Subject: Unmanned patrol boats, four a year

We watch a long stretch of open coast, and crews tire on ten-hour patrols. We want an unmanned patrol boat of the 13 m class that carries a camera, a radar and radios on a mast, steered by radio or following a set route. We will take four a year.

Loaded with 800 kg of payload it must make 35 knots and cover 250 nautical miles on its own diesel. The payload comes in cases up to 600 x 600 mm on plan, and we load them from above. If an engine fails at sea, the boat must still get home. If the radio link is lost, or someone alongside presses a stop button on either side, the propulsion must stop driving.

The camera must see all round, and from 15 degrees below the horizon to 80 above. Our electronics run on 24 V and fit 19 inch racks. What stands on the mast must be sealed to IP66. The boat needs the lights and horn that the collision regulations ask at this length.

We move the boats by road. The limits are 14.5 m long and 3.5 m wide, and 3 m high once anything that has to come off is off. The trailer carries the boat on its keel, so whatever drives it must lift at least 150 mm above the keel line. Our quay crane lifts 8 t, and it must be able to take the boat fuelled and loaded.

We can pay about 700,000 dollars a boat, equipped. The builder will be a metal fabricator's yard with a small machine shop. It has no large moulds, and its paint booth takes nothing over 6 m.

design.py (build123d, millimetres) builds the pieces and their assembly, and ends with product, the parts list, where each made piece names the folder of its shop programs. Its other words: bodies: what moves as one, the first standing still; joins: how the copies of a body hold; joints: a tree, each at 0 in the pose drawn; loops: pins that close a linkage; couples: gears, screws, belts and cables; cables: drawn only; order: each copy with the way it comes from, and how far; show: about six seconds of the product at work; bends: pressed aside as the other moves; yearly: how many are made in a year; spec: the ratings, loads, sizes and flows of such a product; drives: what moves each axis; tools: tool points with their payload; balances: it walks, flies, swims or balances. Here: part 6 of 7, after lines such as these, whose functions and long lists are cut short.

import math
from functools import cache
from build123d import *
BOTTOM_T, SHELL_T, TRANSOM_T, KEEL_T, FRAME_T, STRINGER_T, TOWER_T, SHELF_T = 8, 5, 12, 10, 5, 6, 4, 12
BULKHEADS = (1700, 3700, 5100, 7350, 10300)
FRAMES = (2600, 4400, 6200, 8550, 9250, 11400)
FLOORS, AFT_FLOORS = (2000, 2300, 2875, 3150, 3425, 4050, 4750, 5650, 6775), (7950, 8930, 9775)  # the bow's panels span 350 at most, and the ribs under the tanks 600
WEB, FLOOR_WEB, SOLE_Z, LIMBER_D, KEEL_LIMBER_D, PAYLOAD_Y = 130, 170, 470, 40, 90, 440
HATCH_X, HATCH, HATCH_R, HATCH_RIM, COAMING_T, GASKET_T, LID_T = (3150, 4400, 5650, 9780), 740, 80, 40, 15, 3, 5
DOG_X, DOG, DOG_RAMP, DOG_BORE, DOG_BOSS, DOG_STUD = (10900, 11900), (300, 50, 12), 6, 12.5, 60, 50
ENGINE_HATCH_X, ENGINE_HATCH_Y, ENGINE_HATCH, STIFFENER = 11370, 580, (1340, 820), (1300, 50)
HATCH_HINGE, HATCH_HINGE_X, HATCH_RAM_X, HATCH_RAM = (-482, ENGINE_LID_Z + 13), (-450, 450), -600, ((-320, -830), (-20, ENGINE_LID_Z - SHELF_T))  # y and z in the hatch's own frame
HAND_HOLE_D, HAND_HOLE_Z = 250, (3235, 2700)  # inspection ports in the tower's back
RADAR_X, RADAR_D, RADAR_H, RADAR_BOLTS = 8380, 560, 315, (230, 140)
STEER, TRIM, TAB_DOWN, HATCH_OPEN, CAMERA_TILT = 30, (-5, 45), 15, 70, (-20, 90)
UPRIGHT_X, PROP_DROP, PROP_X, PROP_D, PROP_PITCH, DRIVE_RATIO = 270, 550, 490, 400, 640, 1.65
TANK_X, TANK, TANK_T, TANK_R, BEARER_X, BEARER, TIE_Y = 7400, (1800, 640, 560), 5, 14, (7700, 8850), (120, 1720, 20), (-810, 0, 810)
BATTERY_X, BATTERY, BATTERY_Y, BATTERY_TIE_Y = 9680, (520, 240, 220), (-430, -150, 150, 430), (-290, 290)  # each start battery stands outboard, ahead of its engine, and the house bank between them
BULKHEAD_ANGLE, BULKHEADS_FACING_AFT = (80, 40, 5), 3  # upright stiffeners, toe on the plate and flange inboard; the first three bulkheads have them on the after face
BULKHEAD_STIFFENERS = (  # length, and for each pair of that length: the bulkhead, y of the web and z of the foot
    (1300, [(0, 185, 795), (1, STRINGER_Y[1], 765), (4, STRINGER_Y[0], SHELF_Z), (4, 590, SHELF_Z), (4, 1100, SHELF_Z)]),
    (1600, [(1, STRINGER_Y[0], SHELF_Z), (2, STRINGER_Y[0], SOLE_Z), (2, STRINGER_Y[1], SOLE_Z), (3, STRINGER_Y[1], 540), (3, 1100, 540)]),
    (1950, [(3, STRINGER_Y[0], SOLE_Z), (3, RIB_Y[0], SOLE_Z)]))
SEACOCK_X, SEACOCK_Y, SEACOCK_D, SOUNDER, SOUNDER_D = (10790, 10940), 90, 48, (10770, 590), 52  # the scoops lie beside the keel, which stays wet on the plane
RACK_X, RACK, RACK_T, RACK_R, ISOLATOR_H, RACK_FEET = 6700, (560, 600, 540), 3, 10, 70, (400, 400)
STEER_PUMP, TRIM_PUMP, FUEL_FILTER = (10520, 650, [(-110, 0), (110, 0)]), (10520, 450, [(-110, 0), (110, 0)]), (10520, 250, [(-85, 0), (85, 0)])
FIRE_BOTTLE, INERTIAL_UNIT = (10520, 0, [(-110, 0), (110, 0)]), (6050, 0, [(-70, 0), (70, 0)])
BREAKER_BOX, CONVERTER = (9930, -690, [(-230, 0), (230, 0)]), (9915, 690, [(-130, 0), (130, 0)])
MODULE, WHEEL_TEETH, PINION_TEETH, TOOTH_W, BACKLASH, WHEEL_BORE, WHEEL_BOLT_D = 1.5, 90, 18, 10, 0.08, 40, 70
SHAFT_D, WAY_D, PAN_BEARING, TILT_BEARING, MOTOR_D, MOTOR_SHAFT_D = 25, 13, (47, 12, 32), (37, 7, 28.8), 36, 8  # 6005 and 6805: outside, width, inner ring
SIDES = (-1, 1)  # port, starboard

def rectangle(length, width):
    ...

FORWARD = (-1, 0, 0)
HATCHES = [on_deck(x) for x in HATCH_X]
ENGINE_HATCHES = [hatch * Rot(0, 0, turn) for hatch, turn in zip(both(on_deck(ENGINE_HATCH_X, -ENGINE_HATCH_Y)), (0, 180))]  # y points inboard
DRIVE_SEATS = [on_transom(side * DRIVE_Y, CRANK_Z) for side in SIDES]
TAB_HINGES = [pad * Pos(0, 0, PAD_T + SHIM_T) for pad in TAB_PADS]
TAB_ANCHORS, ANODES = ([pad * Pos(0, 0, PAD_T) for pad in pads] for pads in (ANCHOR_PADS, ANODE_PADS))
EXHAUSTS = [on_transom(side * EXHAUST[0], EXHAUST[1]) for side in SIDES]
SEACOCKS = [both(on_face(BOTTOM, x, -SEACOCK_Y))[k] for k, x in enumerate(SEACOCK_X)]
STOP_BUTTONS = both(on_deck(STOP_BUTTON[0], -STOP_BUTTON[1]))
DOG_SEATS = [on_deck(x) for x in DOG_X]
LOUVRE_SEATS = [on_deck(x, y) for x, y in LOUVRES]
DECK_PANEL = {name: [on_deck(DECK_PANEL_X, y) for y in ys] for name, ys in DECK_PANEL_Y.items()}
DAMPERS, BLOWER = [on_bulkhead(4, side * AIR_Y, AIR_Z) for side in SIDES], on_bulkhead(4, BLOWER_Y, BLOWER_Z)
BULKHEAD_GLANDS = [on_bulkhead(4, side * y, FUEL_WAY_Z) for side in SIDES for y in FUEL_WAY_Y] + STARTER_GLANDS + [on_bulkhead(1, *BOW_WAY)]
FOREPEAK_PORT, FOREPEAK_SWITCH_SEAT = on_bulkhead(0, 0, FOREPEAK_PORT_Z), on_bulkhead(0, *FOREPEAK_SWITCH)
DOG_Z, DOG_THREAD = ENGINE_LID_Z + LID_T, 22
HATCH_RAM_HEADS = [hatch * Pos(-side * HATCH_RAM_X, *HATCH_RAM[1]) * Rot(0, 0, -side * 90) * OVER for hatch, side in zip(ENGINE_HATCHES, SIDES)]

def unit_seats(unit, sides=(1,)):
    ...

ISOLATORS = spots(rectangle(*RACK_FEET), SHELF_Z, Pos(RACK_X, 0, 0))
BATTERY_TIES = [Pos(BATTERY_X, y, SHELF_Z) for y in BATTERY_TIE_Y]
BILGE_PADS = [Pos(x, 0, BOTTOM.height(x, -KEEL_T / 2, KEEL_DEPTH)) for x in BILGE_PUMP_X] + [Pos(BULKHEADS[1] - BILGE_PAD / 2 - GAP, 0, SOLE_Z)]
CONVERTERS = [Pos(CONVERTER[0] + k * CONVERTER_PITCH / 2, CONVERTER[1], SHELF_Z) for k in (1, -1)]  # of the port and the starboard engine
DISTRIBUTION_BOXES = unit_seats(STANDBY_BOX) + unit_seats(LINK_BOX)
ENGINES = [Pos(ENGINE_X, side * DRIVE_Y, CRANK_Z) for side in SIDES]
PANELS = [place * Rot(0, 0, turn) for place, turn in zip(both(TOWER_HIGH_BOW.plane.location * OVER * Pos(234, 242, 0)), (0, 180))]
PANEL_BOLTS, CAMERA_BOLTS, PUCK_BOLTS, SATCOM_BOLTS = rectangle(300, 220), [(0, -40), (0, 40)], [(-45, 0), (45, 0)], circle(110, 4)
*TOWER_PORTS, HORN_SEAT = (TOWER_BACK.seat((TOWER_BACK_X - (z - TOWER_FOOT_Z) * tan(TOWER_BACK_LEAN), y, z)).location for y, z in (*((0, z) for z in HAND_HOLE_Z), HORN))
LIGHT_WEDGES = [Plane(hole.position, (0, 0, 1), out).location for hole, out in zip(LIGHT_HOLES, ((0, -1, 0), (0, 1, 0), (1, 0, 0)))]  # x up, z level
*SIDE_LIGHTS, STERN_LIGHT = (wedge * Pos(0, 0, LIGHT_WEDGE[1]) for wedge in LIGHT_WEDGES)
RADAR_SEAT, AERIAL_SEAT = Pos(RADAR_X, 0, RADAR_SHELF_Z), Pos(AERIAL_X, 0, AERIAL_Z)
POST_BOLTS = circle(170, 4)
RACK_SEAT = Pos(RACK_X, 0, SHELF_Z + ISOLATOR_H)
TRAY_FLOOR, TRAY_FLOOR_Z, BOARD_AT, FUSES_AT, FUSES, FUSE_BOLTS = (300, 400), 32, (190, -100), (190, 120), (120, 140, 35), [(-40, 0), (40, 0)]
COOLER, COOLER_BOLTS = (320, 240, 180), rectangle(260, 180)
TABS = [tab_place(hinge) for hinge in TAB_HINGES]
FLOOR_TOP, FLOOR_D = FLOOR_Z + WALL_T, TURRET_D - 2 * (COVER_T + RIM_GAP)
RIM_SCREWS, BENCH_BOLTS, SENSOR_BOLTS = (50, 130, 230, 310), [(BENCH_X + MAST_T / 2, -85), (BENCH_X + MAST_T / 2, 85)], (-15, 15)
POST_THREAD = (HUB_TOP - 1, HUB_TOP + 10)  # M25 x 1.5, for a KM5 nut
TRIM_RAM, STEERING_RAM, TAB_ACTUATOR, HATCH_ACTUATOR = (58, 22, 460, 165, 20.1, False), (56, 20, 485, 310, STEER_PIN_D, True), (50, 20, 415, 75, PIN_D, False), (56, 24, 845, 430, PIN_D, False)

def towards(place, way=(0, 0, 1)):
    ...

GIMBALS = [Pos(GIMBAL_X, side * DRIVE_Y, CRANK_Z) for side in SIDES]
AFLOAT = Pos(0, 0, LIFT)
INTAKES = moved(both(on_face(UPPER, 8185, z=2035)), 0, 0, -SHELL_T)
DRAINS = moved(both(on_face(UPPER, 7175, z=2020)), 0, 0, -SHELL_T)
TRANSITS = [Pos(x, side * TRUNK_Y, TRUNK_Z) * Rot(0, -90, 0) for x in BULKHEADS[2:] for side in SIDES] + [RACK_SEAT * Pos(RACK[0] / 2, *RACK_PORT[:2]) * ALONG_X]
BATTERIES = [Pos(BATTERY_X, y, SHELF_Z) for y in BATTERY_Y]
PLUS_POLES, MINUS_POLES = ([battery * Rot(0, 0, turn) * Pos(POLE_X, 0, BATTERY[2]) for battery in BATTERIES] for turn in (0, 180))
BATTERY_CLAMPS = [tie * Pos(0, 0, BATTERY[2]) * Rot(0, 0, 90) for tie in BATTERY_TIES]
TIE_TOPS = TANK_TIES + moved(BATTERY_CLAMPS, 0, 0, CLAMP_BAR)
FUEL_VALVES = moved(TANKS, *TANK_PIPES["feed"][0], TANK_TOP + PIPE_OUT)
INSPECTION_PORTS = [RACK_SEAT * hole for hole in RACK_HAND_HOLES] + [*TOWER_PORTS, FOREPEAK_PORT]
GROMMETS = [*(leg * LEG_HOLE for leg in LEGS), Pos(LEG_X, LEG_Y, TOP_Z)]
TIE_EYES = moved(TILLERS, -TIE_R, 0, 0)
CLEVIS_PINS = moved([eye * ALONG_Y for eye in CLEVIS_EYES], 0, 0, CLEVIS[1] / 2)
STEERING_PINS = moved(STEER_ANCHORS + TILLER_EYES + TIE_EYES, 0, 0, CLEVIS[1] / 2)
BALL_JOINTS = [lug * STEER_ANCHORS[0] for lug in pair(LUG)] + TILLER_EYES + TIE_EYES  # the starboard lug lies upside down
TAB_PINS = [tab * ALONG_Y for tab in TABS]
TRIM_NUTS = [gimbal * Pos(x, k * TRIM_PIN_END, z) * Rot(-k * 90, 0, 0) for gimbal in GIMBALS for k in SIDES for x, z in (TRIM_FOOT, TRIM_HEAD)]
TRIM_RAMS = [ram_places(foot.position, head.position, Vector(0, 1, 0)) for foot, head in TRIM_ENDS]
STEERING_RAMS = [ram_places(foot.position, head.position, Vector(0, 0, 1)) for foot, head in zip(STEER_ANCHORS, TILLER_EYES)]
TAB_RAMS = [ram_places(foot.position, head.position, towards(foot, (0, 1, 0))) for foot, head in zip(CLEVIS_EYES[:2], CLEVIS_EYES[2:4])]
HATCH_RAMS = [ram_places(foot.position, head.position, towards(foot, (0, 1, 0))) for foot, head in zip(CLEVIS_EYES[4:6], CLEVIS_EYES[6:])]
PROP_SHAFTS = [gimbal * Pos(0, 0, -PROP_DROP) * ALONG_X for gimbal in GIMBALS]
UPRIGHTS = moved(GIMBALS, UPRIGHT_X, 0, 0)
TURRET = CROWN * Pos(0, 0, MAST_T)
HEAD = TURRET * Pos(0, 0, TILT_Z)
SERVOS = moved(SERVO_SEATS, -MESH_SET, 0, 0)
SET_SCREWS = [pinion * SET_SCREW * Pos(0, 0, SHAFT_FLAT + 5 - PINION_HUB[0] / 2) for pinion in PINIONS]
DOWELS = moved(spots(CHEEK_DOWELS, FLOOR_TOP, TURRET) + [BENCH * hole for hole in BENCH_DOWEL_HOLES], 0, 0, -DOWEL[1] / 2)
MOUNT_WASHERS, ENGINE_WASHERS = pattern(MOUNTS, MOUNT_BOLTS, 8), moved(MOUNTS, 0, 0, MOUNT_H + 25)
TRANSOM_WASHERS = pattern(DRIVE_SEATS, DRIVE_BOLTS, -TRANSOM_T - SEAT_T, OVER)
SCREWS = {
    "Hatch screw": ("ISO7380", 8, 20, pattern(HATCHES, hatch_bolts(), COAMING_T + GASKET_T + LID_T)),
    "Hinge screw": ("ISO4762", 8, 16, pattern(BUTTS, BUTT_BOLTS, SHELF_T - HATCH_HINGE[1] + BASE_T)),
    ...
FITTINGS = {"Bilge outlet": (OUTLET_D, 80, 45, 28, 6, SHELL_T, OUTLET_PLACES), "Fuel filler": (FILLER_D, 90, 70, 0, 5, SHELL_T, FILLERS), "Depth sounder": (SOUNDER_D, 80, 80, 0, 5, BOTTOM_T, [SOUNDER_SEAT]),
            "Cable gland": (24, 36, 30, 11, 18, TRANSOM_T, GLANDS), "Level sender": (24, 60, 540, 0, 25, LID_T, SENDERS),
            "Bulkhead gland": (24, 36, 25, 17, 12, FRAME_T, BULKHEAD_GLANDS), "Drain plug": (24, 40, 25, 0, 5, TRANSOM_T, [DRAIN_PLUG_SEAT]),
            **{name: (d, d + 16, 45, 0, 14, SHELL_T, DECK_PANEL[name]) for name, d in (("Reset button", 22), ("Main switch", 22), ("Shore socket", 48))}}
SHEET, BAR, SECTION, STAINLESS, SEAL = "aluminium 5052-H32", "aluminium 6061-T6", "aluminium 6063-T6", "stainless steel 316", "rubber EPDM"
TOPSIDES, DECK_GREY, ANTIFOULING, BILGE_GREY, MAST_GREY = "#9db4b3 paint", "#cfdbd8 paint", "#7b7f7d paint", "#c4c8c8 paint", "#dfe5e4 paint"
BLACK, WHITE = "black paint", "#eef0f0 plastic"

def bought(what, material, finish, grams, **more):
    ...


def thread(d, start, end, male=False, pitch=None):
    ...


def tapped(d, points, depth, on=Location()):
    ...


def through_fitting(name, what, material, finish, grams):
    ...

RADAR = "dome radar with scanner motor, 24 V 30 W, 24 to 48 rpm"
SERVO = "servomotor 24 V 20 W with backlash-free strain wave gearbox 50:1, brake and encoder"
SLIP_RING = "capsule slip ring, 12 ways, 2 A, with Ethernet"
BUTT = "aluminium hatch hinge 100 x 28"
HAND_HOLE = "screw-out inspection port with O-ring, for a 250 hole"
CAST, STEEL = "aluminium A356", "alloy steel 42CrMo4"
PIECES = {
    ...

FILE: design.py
    "Seacock": bought("composite seacock with strainer, 1 1/2 inch", "PA6-GF30", "black plastic", 2000, threads=[thread(SEACOCK_D, (0, 0, 0), (0, 0, 40), pitch=2.3)]),
    "Sea inlet": bought("composite scoop skin fitting, 1 1/2 inch", "PA6-GF30", "black plastic", 250, threads=[thread(SEACOCK_D, (0, 0, 0), (0, 0, -40), True, 2.3)]),
    **through_fitting("Bilge outlet", "skin fitting for 28 mm hose", "PA6-GF30", WHITE, 70), **through_fitting("Fuel filler", "vented diesel deck filler for 38 and 16 mm hose", STAINLESS, "stainless steel", 400),
    **through_fitting("Depth sounder", "through-hull depth sounder 200 kHz, element tilted 20 degrees, for 16 to 24 degrees of deadrise", "PA6-GF30", "black plastic", 700),
    **through_fitting("Cable gland", "cable gland, IP68", "PA6", "black plastic", 20),
    **through_fitting("Level sender", "fuel level sender, 540 long", STAINLESS, "stainless steel", 450),
    **through_fitting("Bulkhead gland", "fire-tight bulkhead gland", BAR, "aluminium", 40), **through_fitting("Drain plug", "transom drain with screw plug", "PA6-GF30", "black plastic", 25),
    **through_fitting("Reset button", "push button 22 mm, one make contact, IP67", "PC", "blue plastic", 50), **through_fitting("Main switch", "key switch 22 mm, two ways with spring return, IP67", "PC", "black plastic", 70),
    **through_fitting("Shore socket", "charging socket 24 V 60 A with cap, IP67", "PA6", "black plastic", 220),
    "Connector panel": bought("sealed connector panel, 24 keyed sockets with their plugs", BAR, BLACK, 2400), "Turret socket": bought("keyed panel socket with plug, 12 ways, IP68", BAR, BLACK, 60),
    "Stern light": bought("flush stern light, white, 24 V 2 W", "PC", WHITE, 60), "Horn": bought("flush marine horn 24 V 60 W, 120 dB", "ASA", DECK_GREY, 600),
    "Battery": bought("sealed lead-acid battery 12 V 200 Ah", "PP", "#30343a plastic", 60000),
    "Pole clamp": bought("battery pole clamp with two studs", "brass CW617N", "brass", 220), "Pole boot": bought("insulating boot for a pole clamp, two-way", SEAL, "red rubber", 55),
    "Pole switch": bought("battery pole clamp with latching remote isolating switch and 500 A slow fuse, for 1000 A of cranking over 30 s; the second stud can be an 80 A fused tap ahead of the switch",
                          "brass CW617N", "brass", 420),
    "Fuse block": bought("fuse block 24 V 60 A, eight ways", "PA6", "black plastic", 450, threads=tapped(4, FUSE_BOLTS, 10)),
    "Breaker box": bought("DC distribution box 24 V 250 A with isolator, remote breakers, drive contactor and four 30 A reversing outputs with position inputs", BAR, "#b8bcc0 paint", 22000),
    "Distribution box": bought("modular DC distribution box 12 or 24 V with bus bars, remote 500 A link switch, fuses, breakers, alarm input and two reversing outputs", BAR, "#b8bcc0 paint", 4500),
    "Converter": bought("isolated charger and converter, 12 V to 24 V 2000 W, with engine-run input", BAR, "#2d62a8 paint", 8000),
    "Inertial unit": bought("inertial navigation unit 24 V 10 W", BAR, "#c2542a paint", 1500),
    "Navigation computer": bought("rugged computer, 19 inch 3U, 24 V 250 W", BAR, BLACK, 16000), "Helm controller": bought("helm controller with CAN and stop receiver, 19 inch 2U, 24 V 40 W", BAR, BLACK, 8000),
    "Data radio": bought("data radio and identification transponder, 19 inch 2U, 24 V 120 W", BAR, BLACK, 9000), "Video encoder": bought("video encoder, 19 inch 1U, 24 V 40 W", BAR, BLACK, 4000),
    "Network switch": bought("network switch, 19 inch 1U, 24 V 30 W", BAR, BLACK, 4000),
    "Rack cooler": bought("enclosure air conditioner 24 V 300 W, which takes out 600 W", BAR, "aluminium", 9000, threads=tapped(6, COOLER_BOLTS, 15)),
    "Isolator": bought("wire-rope isolator, 30 kg", STAINLESS, "stainless steel", 600, threads=[thread(8, (0, 0, ISOLATOR_H), (0, 0, ISOLATOR_H - 16))]),
    "Inspection ring": bought(HAND_HOLE, "ASA", WHITE, 330, threads=[thread(HAND_HOLE_D - 30, (0, 0, 2), (0, 0, -18), pitch=4)]),
    "Inspection lid": bought(HAND_HOLE, "ASA", WHITE, 420, threads=[thread(HAND_HOLE_D - 30, (0, 0, 2), (0, 0, -12), True, 4)]),
    # Transits and grommets are packed with sealant once their cables are in
    "Transit": bought("cable transit sleeve, 150", "PA6", "black plastic", 350), "Grommet": bought("cable grommet for a 24 hole", SEAL, "black rubber", 2),
    "Intake box": bought("air intake with mist eliminator, 670 x 480", "PVC", "#161c2a plastic", 5000), "Drain box": bought("self-draining vent box 220 x 180", "PVC", "#25282a plastic", 500),
    "Port rub rail": bought("rub rail profile 60 x 32, cut to length", "PVC", "black plastic", 17000), "Starboard rub rail": bought("rub rail profile 60 x 32, cut to length", "PVC", "black plastic", 17000),
    "Cleat": bought("weld-on aluminium cleat, 250", BAR, DECK_GREY, 500), "Lifting eye": bought("weld-on aluminium lifting eye, 3.2 t", BAR, DECK_GREY, 200),
    "Anode": bought("bolt-on zinc hull anode, 5 kg", "zinc", "zinc", 5000), "Butt foot": bought(BUTT, BAR, "aluminium", 220), "Butt leaf": bought(BUTT, BAR, "aluminium", 200),
    "Stop button": bought("emergency stop button 22 mm, two break contacts, IP67", "PC", "red plastic", 90, threads=[thread(22, (0, 0, 0), (0, 0, -20), True, 1.5)]),
    "Stop button nut": bought("back nut M22 x 1.5", "PA6", "black plastic", 5, threads=[thread(22, (0, 0, 0), (0, 0, 8), pitch=1.5)]),
    "Strap": bought("ratchet strap, 75 wide", "fabric", "#f0764a fabric", 1500),
    "Panel": bought("flat panel antenna 410 x 305", "ASA", "#8c9092 plastic", 3000, threads=tapped(6, PANEL_BOLTS, 15)),
    "Port light": bought("flush side light, red, 24 V 2 W", "PC", "#5a2024 plastic", 60), "Starboard light": bought("flush side light, green, 24 V 2 W", "PC", "#1f4a34 plastic", 60),
    "Positioning antenna": bought("satellite positioning antenna", "ASA", WHITE, 400), "Link antenna": bought("low-profile satellite messaging antenna", "ASA", WHITE, 300),
    "Wing terminal": bought("flat satellite terminal 470 x 470, 24 V 80 W", "ASA", WHITE, 7000, threads=tapped(8, SATCOM_BOLTS, 20)),
    "Stern terminal": bought("flat satellite terminal 760 x 400, 24 V 150 W", "ASA", WHITE, 7000, threads=tapped(8, POST_BOLTS, 20)),
    "Radar base": bought(RADAR, "ASA", "#b9bcba plastic", 4500, threads=tapped(8, rectangle(*RADAR_BOLTS), 16)), "Radar scanner": bought(RADAR, BAR, "aluminium", 1500), "Radome": bought(RADAR, "ASA", WHITE, 1500),
    "Fixed camera": bought("fixed day and thermal camera 24 V 10 W, IP67", BAR, BLACK, 1800, threads=tapped(6, CAMERA_BOLTS, 15)),
    "Signal lamp": bought("all-round signal lamp 24 V 10 W", "PC", "#20282c plastic", 700, threads=tapped(6, CAMERA_BOLTS, 15)),
    "Masthead lamp": bought("masthead lamp 24 V 5 W", "PC", "#9aa0a0 plastic", 400, threads=tapped(6, CAMERA_BOLTS, 15)),
    "Aerial cluster": bought("four-rod radio antenna", BAR, "#2c2c34 paint", 2500, threads=tapped(6, CAMERA_BOLTS, 15)),
    "Yard aerial": bought("stub aerial, 260 long", "ASA", WHITE, 250, threads=tapped(8, [(0, 0)], 20)),
    "Servo": bought(SERVO, BAR, BLACK, 300), "Servo shaft": bought(SERVO, STEEL, "steel", 25),
    "Slip ring": bought(SLIP_RING, "PC", "black plastic", 12), "Slip rotor": bought(SLIP_RING, "PC", "black plastic", 6),
    "Lock nut": bought("bearing lock nut KM5", "steel C45", "steel", 25, threads=[thread(SHAFT_D, (0, 0, 0), (0, 0, 7), pitch=1.5)]), "Pan seal": bought("axial lip seal, 244 outside", "rubber NBR", "black rubber", 70),
    "Tilt seal": bought("axial lip seal, 212 inside", "rubber NBR", "black rubber", 8),
    "Encoder ring": bought("absolute encoder ring, 31 bore", "stainless steel 430", "steel", 60), "Tilt encoder ring": bought("absolute encoder ring, 25 bore", "stainless steel 430", "steel", 70),
    "Encoder head": bought("absolute encoder read head, 19 bit", "PC", "green plastic", 6),
    "Day camera": bought("zoom camera block, 30 x, 12 V 4 W", BAR, BLACK, 280, threads=tapped(4, [(0, y) for y in SENSOR_BOLTS], 10)),
    "Thermal camera": bought("thermal camera core 640 x 480, 12 V 3 W", BAR, BLACK, 320, threads=tapped(4, [(0, y) for y in SENSOR_BOLTS], 10)),
    "Gyro": bought("two-axis gyro and servo controller, 24 V 3 A, with a 12 V 1 A output for cameras", BAR, "#c2542a paint", 90, threads=tapped(4, [(0, y) for y in SENSOR_BOLTS], 10)),
    "Day window": bought("optical window 44 x 2.5", "glass", "#181c28 plastic", 10), "Thermal window": bought("germanium window 56 x 2.5", "glass", "#241c28 plastic", 33),
}
PIECES["Pan post"]["threads"] = [thread(SHAFT_D, (0, 0, POST_THREAD[0]), (0, 0, POST_THREAD[1]), True, 1.5)]
PIECES["Tank bearer"]["threads"] = tapped(12, [(y, 0) for y in TIE_Y], BEARER[2])
PIECES["Dog boss"]["threads"] = tapped(12, [(0, 0)], -DOG_THREAD, Pos(0, 0, DOG_Z))
PIECES["Battery shelf"]["threads"] = tapped(12, [(BATTERY_X, y) for y in BATTERY_TIE_Y], SHELF_T, Pos(0, 0, SOLE_Z))
HANDS = ("port", "starboard")


def the(name, *numbers):
    """Names of copies: the("Pin", 1, 3)."""
    return [f"{name}-{k}" for k in numbers or (1,)]


def span(name, first, last):
    return the(name, *range(first, last + 1))


def share(name, k, count):
    """The k-th lot of so many copies."""
    return span(name, k * count + 1, (k + 1) * count)


def spot(place):
    return list((AFLOAT * place).position)


def way(place, axis=(0, 0, 1)):
    return [round(v, 7) for v in towards(place, axis)]


def hinge(name, on, place, axis, span=None, **more):
    return {"name": name, "type": "hinge", "on": on, "moves": name, "at": spot(place), "axis": axis, **({"range": list(span)} if span else {}), **more}


UNDOGGED = {"fore dog": 90, "aft dog": 90}
BODIES, JOINTS, LOOPS, COUPLES, DRIVES, JOINS = {"hull": []}, [], [], [], [], []


def join(kind, one, *others):
    JOINS.extend([one if "-" in one else one + "-1", other if "-" in other else other + "-1", kind] for other in others)


def ram_parts(kind, k):
    """The copies of a ram: the barrel with its bushes, and the rod with its own."""
    return [[f"{kind} {half}-{k + 1}", *share(f"{kind} bush", 2 * k + j, 2 if kind == "Steering" else 1)] for j, half in enumerate(("barrel", "rod"))]


def strut(name, kind, k, places, size, on, pushes):
    """A ram between two bodies: its barrel swings, its rod slides, and the rod's eye closes the loop."""
    axis, drawn = way(places[0], (0, 1, 0)), (places[1].position - places[0].position).length
    BODIES[f"{name} barrel"], BODIES[f"{name} rod"] = ram_parts(kind, k)
    JOINTS.append(hinge(f"{name} barrel", on, places[0], axis))
    JOINTS.append({"name": f"{name} rod", "type": "slide", "on": f"{name} barrel", "moves": f"{name} rod", "at": spot(places[1]), "axis": way(places[0], (1, 0, 0)),
                   "range": [size[2] - drawn, size[2] + size[3] - drawn]})
    LOOPS.append({"between": [f"{name} rod", pushes], "at": spot(places[1]), "axis": axis})


def drive(joint, fixed, moving, rated, peak, speed, brake=True):
    DRIVES.append({"joint": joint, "by": [fixed, moving], "rated": rated, "peak": peak, "speed": speed, "brake": brake})


for k, (hand, side) in enumerate(zip(HANDS, SIDES)):
    n = k + 1
    steering, trim, propeller, upright, shaft, idler, crank, tab, hatch = (f"{hand} {what}" for what in ("steering", "trim", "propeller", "upright shaft", "input shaft", "idle gear", "crankshaft", "tab", "hatch"))
    engaged, idle = (f"Clutch gear-{number}" for number in ((1, 2), (4, 3))[k])
    BODIES[steering] = [f"Gimbal ring-{n}", f"Tiller-{n}", *(copy for name in ("Steering pin", "Steering clip", "Ball joint") for copy in the(name, n + 2, n + 4)),
                        *(f"{name}-{4 * k + j}" for name in ("Ram washer", "Ram nut") for j in (1, 3))]
    BODIES[trim] = [f"Bell housing-{n}", f"Upper gearcase-{n}", f"Lower gearcase-{n}", *share("Drive bearing", k, 7), f"Pinion bearing-{n}", f"Shaft seal-{n}", *share("Drive nut", k, 6),
                    *(f"{name}-{4 * k + j}" for name in ("Ram washer", "Ram nut") for j in (2, 4))]
    BODIES[propeller] = [f"Propeller shaft-{n}", f"{hand.title()} propeller-1", f"Propeller washer-{n}", f"Propeller nut-{n}"]
    BODIES[upright], BODIES[shaft], BODIES[idler], BODIES[crank] = [f"Upright shaft-{n}", engaged], [f"Input shaft-{n}"], [idle], [f"Crankshaft-{n}", f"Yoke shaft-{n}"]
    BODIES[tab] = [f"Trim tab-{n}", f"Clevis shim-{n}", f"Clevis-{n + 2}", f"Clevis pin-{n + 2}", f"Clip-{n + 2}", *share("Tab screw", k, 2), *share("Tab nut", k, 2)]
    BODIES[hatch] = [f"Engine hatch-{n}", f"Hatch lip-{n}", *share("Hatch cross bar", k, 2), *share("Hatch stiffener", k, 4), *share("Butt leaf", k, 2), f"Ram pad-{n}", *share("Pad screw", k, 2),
                     f"Clevis-{n + 6}", *share("Clevis screw", k + 4, 2), f"Clevis pin-{n + 6}", f"Clip-{n + 6}"]
    tab_axis = way(TABS[k], (0, 1, 0))
    JOINTS += [hinge(steering, "hull", GIMBALS[k], [0, 0, 1], (-STEER, STEER)), hinge(trim, steering, GIMBALS[k], [0, -1, 0], TRIM),
               hinge(propeller, trim, PROP_SHAFTS[k] * Pos(0, 0, PROP_X - 150), [-side, 0, 0]), hinge(upright, trim, UPRIGHTS[k], [0, 0, -side]),
               hinge(shaft, trim, GIMBALS[k] * Pos(180, 0, 0), [1, 0, 0]), hinge(idler, trim, UPRIGHTS[k] * Pos(0, 0, side * 47), [0, 0, side]),
               hinge(crank, "hull", ENGINES[k] * Pos(-500, 0, 0), [1, 0, 0]), hinge(tab, "hull", TABS[k], tab_axis, (0, TAB_DOWN)),
               hinge(hatch, "hull", ENGINE_HATCHES[k] * Pos(0, *HATCH_HINGE), way(ENGINE_HATCHES[k], (1, 0, 0)), (0, HATCH_OPEN), after=UNDOGGED)]
    COUPLES += [{"follows": follows, "drive": leads, "ratio": ratio, "between": between, "unit": True} for follows, leads, ratio, between in (
        (upright, propeller, DRIVE_RATIO, [f"Upright shaft-{n}", f"Propeller shaft-{n}"]), (shaft, upright, 1, [f"Input shaft-{n}", engaged]),
        (idler, shaft, 1, [idle, f"Input shaft-{n}"]), (crank, shaft, 1, [f"Yoke shaft-{n}", f"Input shaft-{n}"]))]
    strut(steering, "Steering", k, STEERING_RAMS[k], STEERING_RAM, "hull", steering)
    strut(tab, "Tab", k, TAB_RAMS[k], TAB_ACTUATOR, "hull", tab)
    strut(hatch, "Hatch", k, HATCH_RAMS[k], HATCH_ACTUATOR, "hull", hatch)
    for j, which in enumerate(("left", "right")):
        strut(f"{trim} {which}", "Trim", 2 * k + j, TRIM_RAMS[2 * k + j], TRIM_RAM, steering, trim)
    drive(propeller, f"Engine block-{n}", f"Crankshaft-{n}", 1100, 1140, 2300 * 6, False)
    drive(steering, f"Steering barrel-{n}", f"Steering rod-{n}", 1800, 2050, 12)
    drive(trim, f"Trim barrel-{2 * k + 1}", f"Trim rod-{2 * k + 1}", 4700, 6200, 4)
    drive(tab, f"Tab barrel-{n}", f"Tab rod-{n}", 700, 780, 3)
    drive(hatch, f"Hatch barrel-{n}", f"Hatch rod-{n}", 200, 290, 4)

# The tillers and the tie bar make a parallelogram; a ram whose pump fails is bypassed, and the other steers both legs.
BODIES["tie bar"] = ["Tie bar-1", *span("Tie bar bush", 1, 4)]
JOINTS.append(hinge("tie bar", "port steering", TIE_EYES[0], [0, 0, 1]))
LOOPS.append({"between": ["tie bar", "starboard steering"], "at": spot(TIE_EYES[1]), "axis": [0, 0, 1]})

for k, (name, seat) in enumerate(zip(UNDOGGED, DOG_SEATS)):
    BODIES[name] = the("Hatch dog", k + 1)
    JOINTS.append(hinge(name, "hull", seat * Pos(0, 0, DOG_Z + DOG[2] / 2), way(seat), holds_by=[f"Dog washer-{k + 1}", f"Hatch dog-{k + 1}"]))
    join("weld", "Aft deck", f"Dog boss-{k + 1}")

BODIES["radar"] = the("Radar scanner")
BODIES["camera pan"] = ["Yoke floor-1", "Cover seal-1", "Gear wheel-2", "Servo-1", "Slip rotor-1", *span("Wheel screw", 4, 6), *span("Servo screw", 1, 2), *span("Cheek screw", 1, 4), *span("Cover screw", 1, 4), *span("Dowel", 1, 4),
                        *(copy for name in ("Cheek", "Yoke cover", "Pan bearing outer", "Tilt bearing outer", "Encoder head") for copy in the(name, 1, 2))]
BODIES["camera tilt"] = [*(name + "-1" for name in ("Head motor side", "Head plain side", "Optical bench", "Head front", "Head back", "Day camera", "Thermal camera", "Gyro", "Day window", "Thermal window")),
                         "Servo-2", "Tilt encoder ring-1", *span("Dowel", 5, 8), *the("Stop pin", 1, 2), *the("Tilt seal", 1, 2), *the("Head seal", 1, 2), *the("Trunnion", 1, 2), *the("Tilt bearing inner", 1, 2), *span("Servo screw", 3, 4), *span("Bench screw", 1, 4), *span("Sensor screw", 1, 6), *span("Shell screw", 1, 8)]
JOINTS += [hinge("radar", "hull", RADAR_SEAT * Pos(0, 0, 60), [0, 0, -1]), hinge("camera pan", "hull", TURRET * Pos(0, 0, FLOOR_TOP), [0, 0, 1]), hinge("camera tilt", "camera pan", HEAD, [0, 1, 0], CAMERA_TILT)]
drive("radar", "Radar base-1", "Radar scanner-1", 1, 2, 48 * 6, False)
for k, (axis, name) in enumerate((("camera pan", "pan pinion"), ("camera tilt", "tilt pinion"))):
    BODIES[name] = [f"Pinion-{k + 1}", f"Servo shaft-{k + 1}", f"Set screw-{k + 1}"]
    JOINTS.append(hinge(name, axis, SERVOS[k], way(SERVOS[k])))
    COUPLES.append({"follows": name, "drive": axis, "ratio": WHEEL_TEETH / PINION_TEETH, "between": [f"Pinion-{k + 1}", f"Gear wheel-{k + 1}"]})
    drive(axis, f"Servo-{k + 1}", f"Servo shaft-{k + 1}", 8, 14, (60, 50)[k])
    join("press", f"Pan bearing outer-{k + 1}", "Yoke floor")
    join("press", f"Pan bearing inner-{k + 1}", "Pan post")
    join("press", f"Tilt bearing outer-{k + 1}", f"Cheek-{k + 1}")
    join("press", f"Trunnion-{k + 1}", ("Head motor side", "Head plain side")[k])
    join("glue", f"Trunnion-{k + 1}", f"Tilt bearing inner-{k + 1}")
    join("glue", ("Encoder ring", "Tilt encoder ring")[k], ("Pan post", "Trunnion-2")[k])
    join("glue", f"Tilt seal-{k + 1}", ("Head motor side", "Head plain side")[k])
    join("glue", f"Encoder head-{k + 1}", ("Yoke floor", "Cheek-2")[k])
# The lapped seams of the turret's cover and ball are bedded in soft sealant, down to the O-rings, and the lock nut has thread locker
join("press", "Turret base", "Pan post", "Pan seal")
join("press", "Yoke floor", *span("Dowel", 1, 4))
join("press", "Optical bench", *span("Dowel", 5, 8))
join("press", "Head plain side", *the("Stop pin", 1, 2))
join("glue", "Turret flange", "Turret socket")
join("glue", "Slip ring", "Pan post")
join("glue", "Slip rotor", "Yoke floor")
join("glue", "Head front", "Day window", "Thermal window")

# Welds are MIG, and TIG on plate under 5 mm; glue on hull and mast is polyurethane sealant, which also beds the bolted flanges.
# Every seam where two plates meet is welded, ribs in their slots too; the list names those that carry each piece
WEBS = [f"Bulkhead {BULKHEADS.index(x) + 1}" if x in BULKHEADS else f"Frame {FRAMES.index(x) + 1}" for x in sorted(BULKHEADS + FRAMES)]
FLOOR_NAMES = [*(f"Floor {k + 1}" for k in range(len(FLOORS))), *span("Aft floor", 1, len(AFT_FLOORS))]
FITTED = {f"Frame {k + 1}": the(f"Frame flat {k + 1}", 1, 2) for k in range(len(FRAMES))}  # what is welded to each web on the bench
FITTED["Frame 6"] += the("Sump flat", 5, 6)
for k, (_, pairs) in enumerate(BULKHEAD_STIFFENERS):
    for j, (bulkhead, *_) in enumerate(pairs):
        FITTED.setdefault(f"Bulkhead {bulkhead + 1}", []).extend(share(f"Bulkhead stiffener {k + 1}", j, 2))
for name, fitted in FITTED.items():
    join("weld", name, *fitted)
for k, hand in enumerate(("Port", "Starboard")):
    n = k + 1
    join("weld", f"{hand} bottom", "Keel bar", "Stem bar", "Transom", f"{hand} chine", f"{hand} upper spray rail", f"{hand} lower spray rail", f"Inner stringer-{n}", f"Outer stringer-{n}",
         f"Inner bottom rib-{n}", f"Outer bottom rib-{n}", *WEBS, *FLOOR_NAMES)
    join("weld", f"{hand} side", "Stem bar", "Transom", f"{hand} chine", f"{hand} upper side", f"Steering lug-{n}", f"Ram ledge-{n}", f"Upper side rib-{n}", f"Lower side rib-{n}", *WEBS)
    join("weld", f"{hand} upper side", "Stem bar", "Foredeck", f"Ramp-{n}", "Roof", "Deckhouse back", "Aft deck", "Stern plate")
    join("weld", f"Plinth side-{n}", "Plinth front", f"Ramp-{n}", "Roof")
    join("weld", f"Inner stringer-{n}", "Payload sole", "Rack shelf", "Battery shelf", "Pump shelf", "Tank bearer-1", "Tank bearer-2", f"Engine bed-{n + 1}", f"Transom knee-{n}")
    join("weld", f"Outer stringer-{n}", f"Engine bed-{3 * k + 1}", f"Transom knee-{n + 2}", "Tank bearer-1", "Tank bearer-2")
    join("weld", "Bulkhead 4", f"Fore cable tray-{n}", f"Aft cable tray-{n}")
    join("weld", "Bulkhead 5", f"Ram ledge-{n}", f"Deck beam-{n}")
    join("weld", "Transom", f"Steering lug-{n}", f"Exhaust outlet-{n}", *share("Transom knee", k, 2), f"Tab pad-{n}", f"Anchor pad-{n}", f"Anode pad-{n}")
    join("weld", f"Steering lug-{n}", f"Transom knee-{n + 2}")
    join("press", f"Steering lug-{n}", f"Ball joint-{n}")
    join("press", f"Tiller-{n}", *the("Ball joint", n + 2, n + 4))
    for j, which in enumerate(("upper", "lower")):
        join("weld", f"{hand} {which} rail wall", f"{hand} {which} spray rail", f"{hand} bottom", f"Rail cap-{2 * k + j + 1}")
    join("weld", f"{hand} upper side", f"Deckhouse rib-{n}", f"Intake post-{n}")
    for j in (n, n + 2):
        join("weld", f"Engine floor-{j}", f"{hand} bottom", f"Inner stringer-{n}", f"Sump flat-{j}")
    join("weld", "Foredeck", f"Cleat-{n}", f"Lifting eye-{n}", f"Inner deck rib-{n}", f"Outer deck rib-{n}")
    join("weld", f"Roof beam-{n}", "Roof", "Bulkhead 4", "Frame 4")
    join("weld", f"Wing rib-{n}", "Wing bottom", "Wing top")
    join("weld", "Aft deck", f"Lifting eye-{n + 2}", f"Engine coaming-{n}", f"Deck beam-{n}", *share("Aft deck rib", k, 2))
    join("weld", "Stern plate", f"Cleat-{n + 2}", *share("Transom knee", k, 2))
    join("weld", f"Engine hatch-{n}", *share("Hatch stiffener", k, 4), *share("Hatch cross bar", k, 2), f"Hatch lip-{n}", *share("Butt leaf", k, 2))
    join("weld", f"Engine coaming-{n}", f"Coaming upstand-{n}")
    join("weld", f"Tank trough-{n}", *share("Tank end", k, 2), *share("Tank baffle", k, 4), *share("Tank foot", k, 2), f"Tank top-{n}")
    join("weld", f"Tank top-{n}", f"Manhole ring-{n}", f"Fill pipe-{n}", f"Vent pipe-{n}", f"Dip pipe-{n}", f"Return pipe-{n}")
    join("weld", f"Tank end-{2 * n}", f"Pipe steady-{n}")
    join("crimp", f"Dip pipe-{n}", f"Fuel valve-{n}")  # by its compression olive
    join("weld", "Tower flange", f"Tower lower bow-{n}", f"Tower side-{n}")
    join("weld", f"Tower side-{n}", "Tower back", f"Tower lower bow-{n}", f"Tower upper bow-{n}", "Wing bottom")
    join("weld", f"Tower upper bow-{n}", f"Tower lower bow-{n}")
    join("weld", "Wing bottom", f"Wing nose-{n}", f"Wing edge-{n}", f"Wing tip-{n}")
    join("weld", "Wing top", f"Wing nose-{n}", f"Wing edge-{n}", f"Wing tip-{n}", f"Crown bow-{n}", f"Crown side-{n}")
    join("weld", "Crown top", f"Crown bow-{n}", f"Crown side-{n}")
    join("weld", f"Mast leg-{n}", "Mast foot", "Radar shelf", "Yard", "Mast rung", "Masthead")
    join("weld", "Radar shelf", f"Shelf gusset-{n}")
    join("weld", f"Mast gusset-{n}", "Mast foot", f"Mast leg-{n}")
    join("weld", "Satcom post", f"Satcom flange-{n}")
    join("weld", "Stern post", f"Post flange-{n}")
    join("weld", "Rack trough", f"Rack rail-{n}")
    join("press", f"Mast leg-{n}", f"Grommet-{n}")
    join("glue", f"{hand} side", f"{hand} rub rail")  # a yard also screws it, under the insert
    join("glue", f"{hand} upper side", f"Intake box-{n}", f"Drain box-{n}")
    join("weld", f"Wing tip-{n}", f"Light wedge-{n}")
    join("glue", f"Light wedge-{n}", f"{hand} light")
    join("glue", f"Coaming upstand-{n}", f"Engine gasket-{n}")
    join("glue", f"Tank bearer-{n}", *share("Tank pad", k, 2))
    join("clamp", f"Exhaust hose-{n}", *share("Hose clamp", k, 4))
    join("clamp", f"Exhaust flap-{n}", f"Hose clamp-{n + 8}")
    join("press", f"Exhaust outlet-{n}", f"Exhaust hose-{n}", f"Exhaust flap-{n}")  # pushed on, and drawn tight by the clamps
    join("press", f"Exhaust hose-{n}", f"Engine block-{n}")  # likewise
    join("press", f"Crankshaft-{n}", f"Yoke shaft-{n}")
    join("glue", "Rack trough", f"Inspection ring-{n}")
    for j in range(3):
        join("glue", f"Bulkhead {j + 3}", f"Transit-{2 * j + n}")
join("weld", "Battery shelf", "Battery chock", "Bulkhead 5")
join("weld", "Payload sole", "Bulkhead 2", "Floor 6", "Frame 2", "Floor 7")
join("weld", "Bulkhead 2", "Bilge pad-5")
join("weld", "Keel bar", "Stem bar", *span("Bilge pad", 1, 4))
join("weld", "Foredeck", "Plinth front", *span("Hatch coaming", 1, 3), *WEBS[:WEBS.index("Bulkhead 4")])
join("weld", "Aft deck", "Deckhouse back", "Stern plate", "Hatch coaming-4", "Post pad", "Frame 5", "Bulkhead 5")
join("weld", "Roof", "Plinth front", "Deckhouse back", "Tower seat")
join("weld", "Transom", "Stern plate")
join("weld", "Wing bottom", "Wing tail")
join("weld", "Crown back", "Wing top", "Crown top")
join("weld", "Masthead", "Aerial bracket", "Lamp guard")
join("weld", "Aerial bracket", "Aerial pad")
join("weld", "Rack trough", "Rack back", "Rack top", "Rack frame")
join("weld", "Tray floor", "Tray front")
join("press", "Tray floor", *span("Standoff", 1, 4))
join("glue", "Rack frame", "Rack gasket")
join("glue", "Tower seat", "Tower gasket")
join("glue", "Tower back", "Inspection ring-3", "Inspection ring-4", "Horn")
join("glue", "Bulkhead 1", "Inspection ring-5", "Level switch")
join("glue", "Deckhouse back", *span("Louvre", 1, 3))
join("glue", "Roof", "Connector panel")
join("weld", "Wing tail", "Light wedge-3")
join("glue", "Light wedge-3", "Stern light")
for n in range(1, 5):
    join("glue", f"Hatch coaming-{n}", f"Hatch gasket-{n}")
    join("glue", "Battery chock", f"Battery liner-{n}")
    join("clamp", f"Battery-{n}", f"Pole clamp-{n}", f"Pole switch-{n}")
    join("press", f"Pole clamp-{n}", f"Pole boot-{n}")
    join("press", f"Pole switch-{n}", f"Pole boot-{n + 4}")
join("press", "Masthead", "Grommet-3")
join("glue", "Rack back", "Transit-7")
join("tie", "Strap", "Tower side-1")

UP, DOWN, AFT, PORT, STARBOARD = (0, 0, 1), (0, 0, -1), (1, 0, 0), (0, -1, 0), (0, 1, 0)
OUTBOARD = (PORT, STARBOARD)


def put(names, start=None, travel=300):
    names = [name if "-" in name or "@" in name else name + "-1" for name in ([names] if isinstance(names, str) else names)]
    return [{"put": names, **({"from": list(start), "travel": travel} if start else {})}]


def each(names, start, travel=300):
    return [step for name in names for step in put(name, start, travel)]


def sides(name, travel=300, first=1):
    return [step for k in range(2) for step in put(f"{name}-{first + k}", OUTBOARD[k], travel)]


def hands(name, start=None, travel=300):
    return [step for k, hand in enumerate(("Port", "Starboard")) for step in put(f"{hand} {name}", start or OUTBOARD[k], travel)]


def along(name, places, travel=100, axis=UP, first=1):
    """Copies that come in along their own z, those of one way in one step."""
    lots = {}
    for k, place in enumerate(places):
        lots.setdefault(tuple(way(place, axis)), []).append(f"{name}-{first + k}")
    return [step for start, names in lots.items() for step in put(names, start, travel)]


def screw(name, first=1, last=None):
    return along(name, SCREWS[name][3][first - 1:last], SCREWS[name][2] + 5, first=first)


def group(name, steps, start=UP, travel=300, path=None):
    return [{"group": name, "steps": steps}, {"put": ["@" + name], "path": path} if path else put("@" + name, start, travel)[0]]


def hoist(place, hatch, lift=60):
    """Up, across to a hatch, and out through it."""
    across = hatch.position - place.position
    return [[0, 0, lift], [across.X, across.Y, 0], [0, 0, 2500]]


def lower(name, places, hatch, lift=60, first=1):
    return [{"put": [f"{name}-{first + k}"], "path": hoist(place, hatch or ENGINE_HATCHES[place.position.Y > 0], lift)} for k, place in enumerate(places)]


def inside(name, places, first=1, axis=UP, travel=60, then=(), height=1400):
    """Small things below deck: off their seat, to the clear room over the machinery, and out through the compartment's hatch."""
    steps = []
    for k, place in enumerate(places):
        moves = [towards(place, axis) * travel, *map(Vector, then)]
        at = sum(moves, place.position)
        clear = Vector(min(at.X, ENGINE_HATCH_X + 450), max(-700, min(700, at.Y)), height)
        hatch = [*HATCHES, ENGINE_HATCHES[at.Y > 0]][sum(at.X > x for x in BULKHEADS[1:])].position
        moves += [clear - at, Vector(hatch.X - clear.X, hatch.Y - clear.Y, 0), Vector(0, 0, 2000)]
        steps.append({"put": [f"{name}-{first + k}"], "path": [list(move) for move in moves]})
    return steps


def screw_inside(name, first=1, last=None, then=()):
    return inside(name, SCREWS[name][3][first - 1:last], first, UP, SCREWS[name][2] + 5, then)


def screw_round(name, first, last, *moves):
    """Screws that come round a corner."""
    return [{"put": span(name, first, last), "path": [way(SCREWS[name][3][first - 1], (0, 0, SCREWS[name][2] + 5)), *moves]}]


def fit_through(name):
    return along(name, FITTINGS[name][6], FITTINGS[name][2] + 20) + inside(name + " nut", FITTINGS[name][6], 1, DOWN, FITTINGS[name][2] + 30)


def pin(first, last, way_in=inside):
    places = CLEVIS_PINS[first - 1:last]
    return way_in("Clevis pin", places, first=first, travel=90) + way_in("Clip", places, first=first, axis=FORWARD, travel=40)


def whole_ram(kind, k):
    return [copy for half in ram_parts(kind, k) for copy in half]


def webs(names, travel):
    """Each gets its flats or stiffeners on the bench, and is lowered into the hull."""
    steps = []
    for name in names:
        side = FORWARD if name in (f"Bulkhead {k + 1}" for k in range(BULKHEADS_FACING_AFT, len(BULKHEADS))) else AFT
        steps += group(name.lower(), [*put(name), *each(FITTED[name], side, 100)], UP, travel) if name in FITTED else put(name, UP, travel)
    return steps


def tank(k):
    n = k + 1
    return group(f"{HANDS[k]} tank", [
        *put(f"Tank trough-{n}"), *put(share("Tank baffle", k, 4), UP, 600), *put(share("Tank end", k, 2), UP, 600), *put(f"Pipe steady-{n}", UP, 600), *put(f"Tank top-{n}", UP),
        *put([f"Manhole ring-{n}", f"Fill pipe-{n}", f"Vent pipe-{n}", f"Dip pipe-{n}", f"Return pipe-{n}"], UP, 650), *each([f"Manhole gasket-{n}", f"Manhole spacer-{n}"], UP),
        *group(f"{HANDS[k]} manhole", [*put(f"Manhole cover-{n}"), *put(f"Level sender-{n}", UP, 600), *put(f"Level sender nut-{n}", DOWN, 600)], UP, 600),
        *screw("Manhole screw", 8 * k + 1, 8 * k + 8)], path=[[0, 0, 10], [5500, 0, 0]])


def gimbal(k):
    n, unit = k + 1, ("Gimbal housing", "Gimbal ring", "Tiller", "Bell housing", "Bellows", "Gimbal bearing", "Shift bellows")
    return [*inside("Drive seat", DRIVE_SEATS[k:n], n, DOWN, 100, [(-350, 0, 150)], 1200),
            *group(f"{HANDS[k]} transom unit", [*put([*(f"{name}-{n}" for name in unit), *share("Hose seal", k, 2)]), *put(the("Ball joint", n + 2, n + 4), UP, 40)], AFT, 500),
            *inside("Tie washer", TRANSOM_WASHERS[8 * k:8 * n], len(TIE_TOPS) + 8 * k + 1), *screw_inside("Transom bolt", 8 * k + 1, 8 * k + 8), *inside("Ball joint", BALL_JOINTS[k:n], n, then=[(-250, 0, 0)]),
            {"put": whole_ram("Steering", k), "path": [[-400, 0, 0], [0, -SIDES[k] * 190, 0], [0, 0, 2000]]}]


def tie_bar():
    """It comes down lengthwise through the port hatch, and is swung across; then all six pins go in."""
    return [{"put": BODIES["tie bar"], "turn": {"at": spot(TIE_EYES[0]), "axis": [0, 0, 1], "angle": 90}, "path": [[-250, 0, 0], [0, 0, 2000]]},
            *inside("Steering pin", STEERING_PINS, travel=90), *inside("Steering clip", STEERING_PINS, axis=FORWARD, travel=120)]

def sterndrive(k):
    n = k + 1
    steps = put([*(f"{name}-{n}" for name in ("Upper gearcase", "Lower gearcase", "Yoke shaft", "Input shaft", "Upright shaft", "Pinion bearing", "Propeller shaft", "Shaft seal")),
                  *share("Clutch gear", k, 2), *share("Drive bearing", k, 7)], AFT, 900) + put(share("Drive nut", k, 6), AFT, 25)
    for j in range(2):
        steps += put(whole_ram("Trim", 2 * k + j), OUTBOARD[j], 80)
        steps += put(share("Ram washer", 2 * k + j, 2), OUTBOARD[j], 40) + put(share("Ram nut", 2 * k + j, 2), OUTBOARD[j], 40)
    return steps + each([f"{HANDS[k].title()} propeller", f"Propeller washer-{n}", f"Propeller nut-{n}"], AFT)


def trim_tab(k):
    n, out = k + 1, way(TAB_HINGES[k])
    return [*put(f"Hinge shim-{n}", out), *put([f"Tab hinge-{n}", f"Clevis-{n}"], out), *screw("Tab hinge screw", 4 * k + 1, 4 * k + 4), *screw("Clevis screw", 2 * k + 1, 2 * k + 2),
            *group(f"{HANDS[k]} tab", [*put(f"Trim tab-{n}"), *each([f"Clevis shim-{n}", f"Clevis-{n + 2}"], way(TABS[k])), *screw("Tab screw", 2 * k + 1, 2 * k + 2), *put(share("Tab nut", k, 2), way(TABS[k]), 30)], way(TABS[k], AFT)),
            *put(f"Tab pin-{n}", way(TAB_PINS[k], (0, 0, math.copysign(1, way(TAB_PINS[k])[1] * SIDES[k]))), 400), *put(share("Clip", k + 4, 2), way(TAB_PINS[k], FORWARD), 25), *put(whole_ram("Tab", k), way(TAB_HINGES[k], (0.6, 0, 0.8)), 200)]


def engine(k):
    n, side, down, back = k + 1, SIDES[k], way(EXHAUSTS[k]), way(EXHAUSTS[k], DOWN)
    rows = [(4 * k + 2 * j + 1, [(0, SIDES[j] * 55, 0), (0, 0, 600)]) for j in range(2)]  # the first foot on each side of the engine, and the way past the block
    return [*group(f"{HANDS[k]} exhaust", [*put(f"Exhaust hose-{n}"), *put(share("Hose clamp", 2 * k, 2), back, 60), *put(share("Hose clamp", 2 * k + 1, 2), down, 60)], path=[[500 * v for v in back], [0, 0, 2000]]),
            *group(f"{HANDS[k]} flap", [*put(f"Exhaust flap-{n}"), *put(f"Hose clamp-{n + 8}", back, 40)], down, 200),
            {"put": [f"{name}-{n}" for name in ("Engine block", "Crankshaft", "Rocker cover", "Coolant tank", "Engine controller", "Shift actuator")],
             "path": [[125 * v for v in back], [0, 0, 300], [0, side * 110, 0], [0, 0, 2000]]},
            *(step for first, past in rows for step in inside("Ram washer", ENGINE_WASHERS[first - 1:first + 1], len(TRIM_NUTS) + first, then=past) + screw_inside("Engine bolt", first, first + 1, past))]


def engine_hatch(k):
    n, up = k + 1, way(ENGINE_HATCHES[k])
    lid = [*put(f"Engine hatch-{n}"), *put([*share("Hatch stiffener", k, 4), f"Hatch lip-{n}"], way(ENGINE_HATCHES[k], DOWN)), *put(share("Hatch cross bar", k, 2), way(ENGINE_HATCHES[k], DOWN))]
    lid += [step for j in (2 * k + 1, 2 * k + 2) for step in put([f"Butt leaf-{j}", f"Butt foot-{j}"], up)]
    return [*put(f"Clevis-{n + 4}", up), *screw_inside("Clevis screw", 2 * k + 5, 2 * k + 6, [(0, 0, 100)]), *put(whole_ram("Hatch", k), up, 1200), *pin(n + 4, n + 4),
            *group(f"{HANDS[k]} ram pad", [*put(f"Ram pad-{n}"), *put(f"Clevis-{n + 6}", way(HATCH_RAM_HEADS[k])), *screw("Clevis screw", 2 * k + 9, 2 * k + 10)], up), *pin(n + 6, n + 6),
            *put(f"Engine gasket-{n}", up), *group(f"{HANDS[k]} hatch", lid, up), *screw("Hinge screw", 4 * k + 1, 4 * k + 4), *screw("Pad screw", 2 * k + 1, 2 * k + 2)]


def servo(k):
    steps = [*put([f"Servo-{k + 1}", f"Servo shaft-{k + 1}"]), *put(f"Pinion-{k + 1}", way(SERVOS[k], DOWN), 30), *put(f"Set screw-{k + 1}", way(SET_SCREWS[k]), 10)]
    return group(("pan", "tilt")[k] + " servo", steps, way(SERVOS[k]), 60) + screw("Servo screw", 2 * k + 1, 2 * k + 2)


def inspection_port(k):
    return put([f"Inspection ring-{k + 1}", f"Inspection lid-{k + 1}"], way(INSPECTION_PORTS[k]), 40)


def cheek(k):
    """Its bearing is pressed in on the bench, by the outer ring; then it slides onto the trunnion."""
    steps = [*put(f"Cheek-{k + 1}"), *put([f"Tilt bearing inner-{k + 1}", f"Tilt bearing outer-{k + 1}"], OUTBOARD[1 - k], 60)]
    steps += put("Encoder head-2", STARBOARD) if k else put("Gear wheel-2", STARBOARD, 40) + screw("Wheel screw", 4, 6)
    return group(f"{HANDS[k]} cheek", steps, OUTBOARD[k], 60)


# Trunnions and stop pins are pressed into the bare side plates. Each servo goes in after its wheel, and its mesh is set while its screws lie open.
HEAD_STEPS = [*put("Head motor side"), *put("Trunnion-1", PORT), *put("Head seal-1", STARBOARD, 40), *put("Tilt seal-1", PORT),
              *group("bench", [*put("Optical bench"), *along("Dowel", DOWELS[4:], 20, first=5), *put(["Day camera", "Thermal camera"], FORWARD), *screw("Sensor screw", 1, 4), *put("Gyro", AFT), *screw("Sensor screw", 5, 6)], STARBOARD),
              *screw("Bench screw", 1, 2), *cheek(0), *servo(1),
              *group("plain side", [*put("Head plain side"), *put(["Trunnion-2", *the("Stop pin", 1, 2)], STARBOARD), *put("Head seal-2", PORT, 40), *put("Tilt seal-2", STARBOARD)], STARBOARD), *screw("Bench screw", 3, 4),
              *put("Head front", FORWARD), *put(["Day window", "Thermal window"], FORWARD), *put("Head back", AFT), *screw("Shell screw"), *cheek(1), *put("Tilt encoder ring", STARBOARD)]
# The yoke is pressed on by its upper bearing's inner ring, which pushes the lower one through the spacer.
YOKE_STEPS = [*put("Yoke floor"), *put(["Pan bearing inner-1", "Pan bearing outer-1"], DOWN), *put("Bearing spacer", UP), *put(["Pan bearing inner-2", "Pan bearing outer-2"], UP), *put("Encoder head-1", DOWN),
              *put(span("Dowel", 1, 4), UP), *put("Cover seal", UP)]
TURRET_STEPS = [*put("Turret base"), *each(["Pan post", "Gear wheel-1"], UP), *screw("Wheel screw", 1, 3), *each(["Encoder ring-1", "Pan seal"], UP), *group("yoke", YOKE_STEPS),
                *put("Lock nut", UP), *servo(0), *put(["Slip ring", "Slip rotor"], UP), *group("head", HEAD_STEPS), *put(span("Cheek screw", 1, 4), DOWN, 100),
                *put("Yoke cover-1", FORWARD), *put("Yoke cover-2", AFT), *screw("Cover screw"), *each(["Turret flange", "Turret socket"], DOWN), *screw("Turret screw")]
POLE_STEPS = [*put("Mast leg-1"), *put(["Radar shelf", "Mast rung"], STARBOARD), *put("Mast leg-2", STARBOARD), *sides("Shelf gusset"), *put("Yard", UP, 900), *each(["Masthead", "Aerial bracket", "Aerial pad", "Lamp guard"], UP),
              *put("Mast foot", DOWN), *put(the("Mast gusset", 1, 2), AFT), *along("Grommet", GROMMETS, 20), *put("Fixed camera-1", FORWARD), *put("Fixed camera-2", DOWN), *put("Signal lamp", AFT), *put("Masthead lamp", PORT), *put("Aerial cluster", UP), *screw("Fitting screw"),
              *put(the("Yard aerial", 1, 2), FORWARD), *screw("Terminal bolt", 9, 10), *put(["Radar base", "Radar scanner", "Radome"], FORWARD, 700), *screw("Radar bolt")]
TOWER_STEPS = [*put("Tower flange"), *sides("Tower side"), *put("Tower back", AFT), *sides("Tower lower bow"), *sides("Tower upper bow"), *put("Wing bottom", UP), *put(the("Wing rib", 1, 2), UP), *put("Wing top", UP),
               *put("Crown back", AFT), *put("Crown top", FORWARD), *sides("Crown side"), *sides("Crown bow"), *sides("Wing nose"), *sides("Wing edge"), *sides("Wing tip"), *put("Wing tail", AFT), *along("Light wedge", LIGHT_WEDGES),
               *inspection_port(2), *inspection_port(3), *put("Horn", way(HORN_SEAT)), *put("Stern light", way(STERN_LIGHT)),
               *along("Panel", PANELS), *screw("Panel screw"), *put("Port light", way(SIDE_LIGHTS[0])), *put("Starboard light", way(SIDE_LIGHTS[1])),
               *group("turret", TURRET_STEPS), *screw("Flange screw"), *put([*the("Positioning antenna", 1, 2), *the("Link antenna", 1, 2)], UP), *screw("Antenna screw"),
               *group("pole", POLE_STEPS), *group("satcom post", [*put("Satcom post"), *put("Satcom flange-1", DOWN), *put("Satcom flange-2", UP)]), *screw("Foot bolt"), *screw("Mast bolt", 1, 4),
               *put("Wing terminal", PORT, 900), *screw("Terminal bolt", 1, 4)]
RACK_STEPS = [*put("Rack trough"), *put("Rack back", AFT), *put(the("Rack rail", 1, 2), UP, 700), *put("Rack top", UP), *put("Rack frame", FORWARD), *put("Transit-7", AFT), *inspection_port(0), *inspection_port(1),
              *put("Rack cooler", UP), *screw_round("Cooler screw", 1, 4, [0, 0, -40], [-700, 0, 0])]
TRAY_STEPS = [*put("Tray floor"), *put("Tray front", FORWARD), *put(span("Standoff", 1, 4), DOWN, 20), *put(["Interlock board", "Fuse block"], UP), *screw("Board screw"), *screw("Fuse screw")]
TO_HATCH = [[HATCH_X[2] - RACK_X + 70, 0, 0], [0, 0, 2500]]

ORDER = [
    # the hull is plated on its keel, framed from the bow aft, and closed round the tanks
    *put("Keel bar"), *put("Stem bar", FORWARD), *hands("bottom", travel=1500), *hands("lower spray rail", DOWN), *hands("lower rail wall", travel=1500), *hands("upper spray rail", DOWN),
    *hands("upper rail wall", travel=1500), *put(span("Rail cap", 1, 4), AFT), *put(span("Bilge pad", 1, 4), UP),
    *put([*the("Inner stringer", 1, 2), *the("Outer stringer", 1, 2), *the("Inner bottom rib", 1, 2), *the("Outer bottom rib", 1, 2)], UP, 800), *webs(WEBS[:WEBS.index("Bulkhead 3")] + FLOOR_NAMES[:7], 1200),
    *put("Payload sole", AFT, 2000), *put("Bilge pad-5", UP, 1800),
    *webs(["Bulkhead 3", "Frame 3"], 800), *put(FLOOR_NAMES[7:9], UP, 800), *put("Rack shelf", AFT, 2000), *put(the("Fore cable tray", 1, 2), AFT, 2500),
    *webs(["Bulkhead 4", "Frame 4", "Frame 5"], 800), *put(FLOOR_NAMES[9:], UP, 800),
    *put(the("Aft cable tray", 1, 2), AFT, 3200), *put([*the("Tank bearer", 1, 2), "Battery shelf"], UP, 200), *put("Battery chock", UP), *put(span("Tank pad", 1, 4), UP, 100), *tank(0), *tank(1),
    *put(span("Tank foot", 1, 4), UP, 600), *put(the("Tank rod", *range(1, 7)), UP, 100), *put(span("Foot washer", 1, 4), UP, 700), *put(span("Foot nut", 1, 4), UP, 700),
    *put(the("Tank clamp", 1, 2), UP, 100), *put(span("Tie washer", 1, 6), UP, 50), *put(span("Tie nut", 1, 6), UP, 50),
    *webs(["Bulkhead 5", "Frame 6"], 800), *put(span("Engine floor", 1, 4), UP, 800), *put(span("Sump flat", 1, 4), UP),
    *put("Pump shelf", UP, 1500), *put(span("Engine bed", 1, 4), UP, 200), *put("Transom", AFT), *put(the("Steering lug", 1, 2), FORWARD),
    *put([copy for name in ("Exhaust outlet", "Tab pad", "Anchor pad", "Anode pad") for copy in the(name, 1, 2)], way(EXHAUSTS[0])),
    *put(span("Transom knee", 1, 4), UP), *put(the("Ram ledge", 1, 2), UP, 1200), *sides("Lower side rib"), *sides("Upper side rib"), *hands("chine", DOWN), *hands("side", travel=1500),
    *put([*(copy for name in ("Deck beam", "Roof beam", "Inner deck rib", "Outer deck rib") for copy in the(name, 1, 2)), *span("Aft deck rib", 1, 4)], UP),
    *put("Foredeck", UP), *put(the("Ramp", 1, 2), UP), *put("Plinth side-1", (0, -0.6, 0.8)), *put("Plinth side-2", (0, 0.6, 0.8)), *each(["Plinth front", "Roof", "Aft deck"], UP), *put("Deckhouse back", (0.8, 0, 0.6)), *put("Stern plate", (0.8, 0, 0.6)),
    *sides("Deckhouse rib"), *sides("Intake post"), *hands("upper side", travel=1500),
    *put([*span("Hatch coaming", 1, 4), *the("Engine coaming", 1, 2), "Tower seat", "Post pad", *the("Dog boss", 1, 2), *span("Cleat", 1, 4), *span("Lifting eye", 1, 4)], UP), *put(the("Coaming upstand", 1, 2), UP),
    # it is painted, and fitted out through the hatches
    *hands("rub rail"), *inside("Transit", TRANSITS[:6], travel=150), *inside("Intake box", INTAKES, axis=DOWN, travel=100), *inside("Drain box", DRAINS, axis=DOWN, then=[(-100, 0, 0)]), *inside("Fuel valve", FUEL_VALVES),
    *(step for name in ("Bilge outlet", "Fuel filler", "Depth sounder", "Cable gland", "Drain plug", *DECK_PANEL) for step in fit_through(name)),
    *inside("Bulkhead gland", BULKHEAD_GLANDS, travel=150), *inside("Bulkhead gland nut", BULKHEAD_GLANDS, axis=DOWN), *inside("Level switch", [FOREPEAK_SWITCH_SEAT]),
    *inside("Inspection ring", [FOREPEAK_PORT], 5), *inside("Inspection lid", [FOREPEAK_PORT], 5), *along("Louvre", LOUVRE_SEATS), *put("Connector panel", UP),
    *inside("Fire damper", DAMPERS), *inside("Blower", [BLOWER]), *screw_inside("Duct screw", then=[(-120, 0, 0)]),
    *along("Stop button", STOP_BUTTONS), *inside("Stop button nut", STOP_BUTTONS, axis=DOWN), *along("Sea inlet", SEACOCKS), *inside("Seacock", SEACOCKS, axis=DOWN, height=1200), *along("Anode", ANODES), *screw("Anode screw"),
    *lower("Bilge pump", BILGE_PADS[:1], HATCHES[1], 500), *lower("Bilge pump", BILGE_PADS[1:2], HATCHES[2], 500, 2), *lower("Bilge pump", BILGE_PADS[2:3], HATCHES[3], 500, 3), *lower("Bilge pump", BILGE_PADS[3:4], ENGINE_HATCHES[0], 600, 4),
    *lower("Bilge pump", BILGE_PADS[4:], HATCHES[0], 500, 5),
    *lower("Steering pump", unit_seats(STEER_PUMP, SIDES), None, 100), *lower("Trim pump", unit_seats(TRIM_PUMP, SIDES), None, 100), *lower("Fuel filter", unit_seats(FUEL_FILTER, SIDES), None, 300),
    *lower("Fire bottle", unit_seats(FIRE_BOTTLE), ENGINE_HATCHES[0], 420), *lower("Inertial unit", unit_seats(INERTIAL_UNIT), HATCHES[2]), *lower("Isolator", ISOLATORS, HATCHES[2], 120),
    *lower("Distribution box", DISTRIBUTION_BOXES, HATCHES[3]), *lower("Breaker box", unit_seats(BREAKER_BOX), HATCHES[3]),
    *lower("Converter", CONVERTERS, HATCHES[3]), *screw_inside("Unit screw", then=[(0, 0, 600)]),
    *lower("Battery liner", BATTERIES, HATCHES[3], 280), *lower("Battery", BATTERIES, HATCHES[3], 280),
    *inside("Battery rod", BATTERY_TIES, height=1000), *inside("Battery clamp", BATTERY_CLAMPS), *inside("Tie washer", TIE_TOPS[6:], 7), *inside("Tie nut", TIE_TOPS[6:], 7),
    *inside("Pole clamp", MINUS_POLES), *inside("Pole switch", PLUS_POLES), *inside("Pole boot", MINUS_POLES + PLUS_POLES),
    *group("rack", RACK_STEPS, path=hoist(RACK_SEAT, HATCHES[2])), *screw_round("Rack screw", 1, 4, [0, 0, 40], *TO_HATCH),
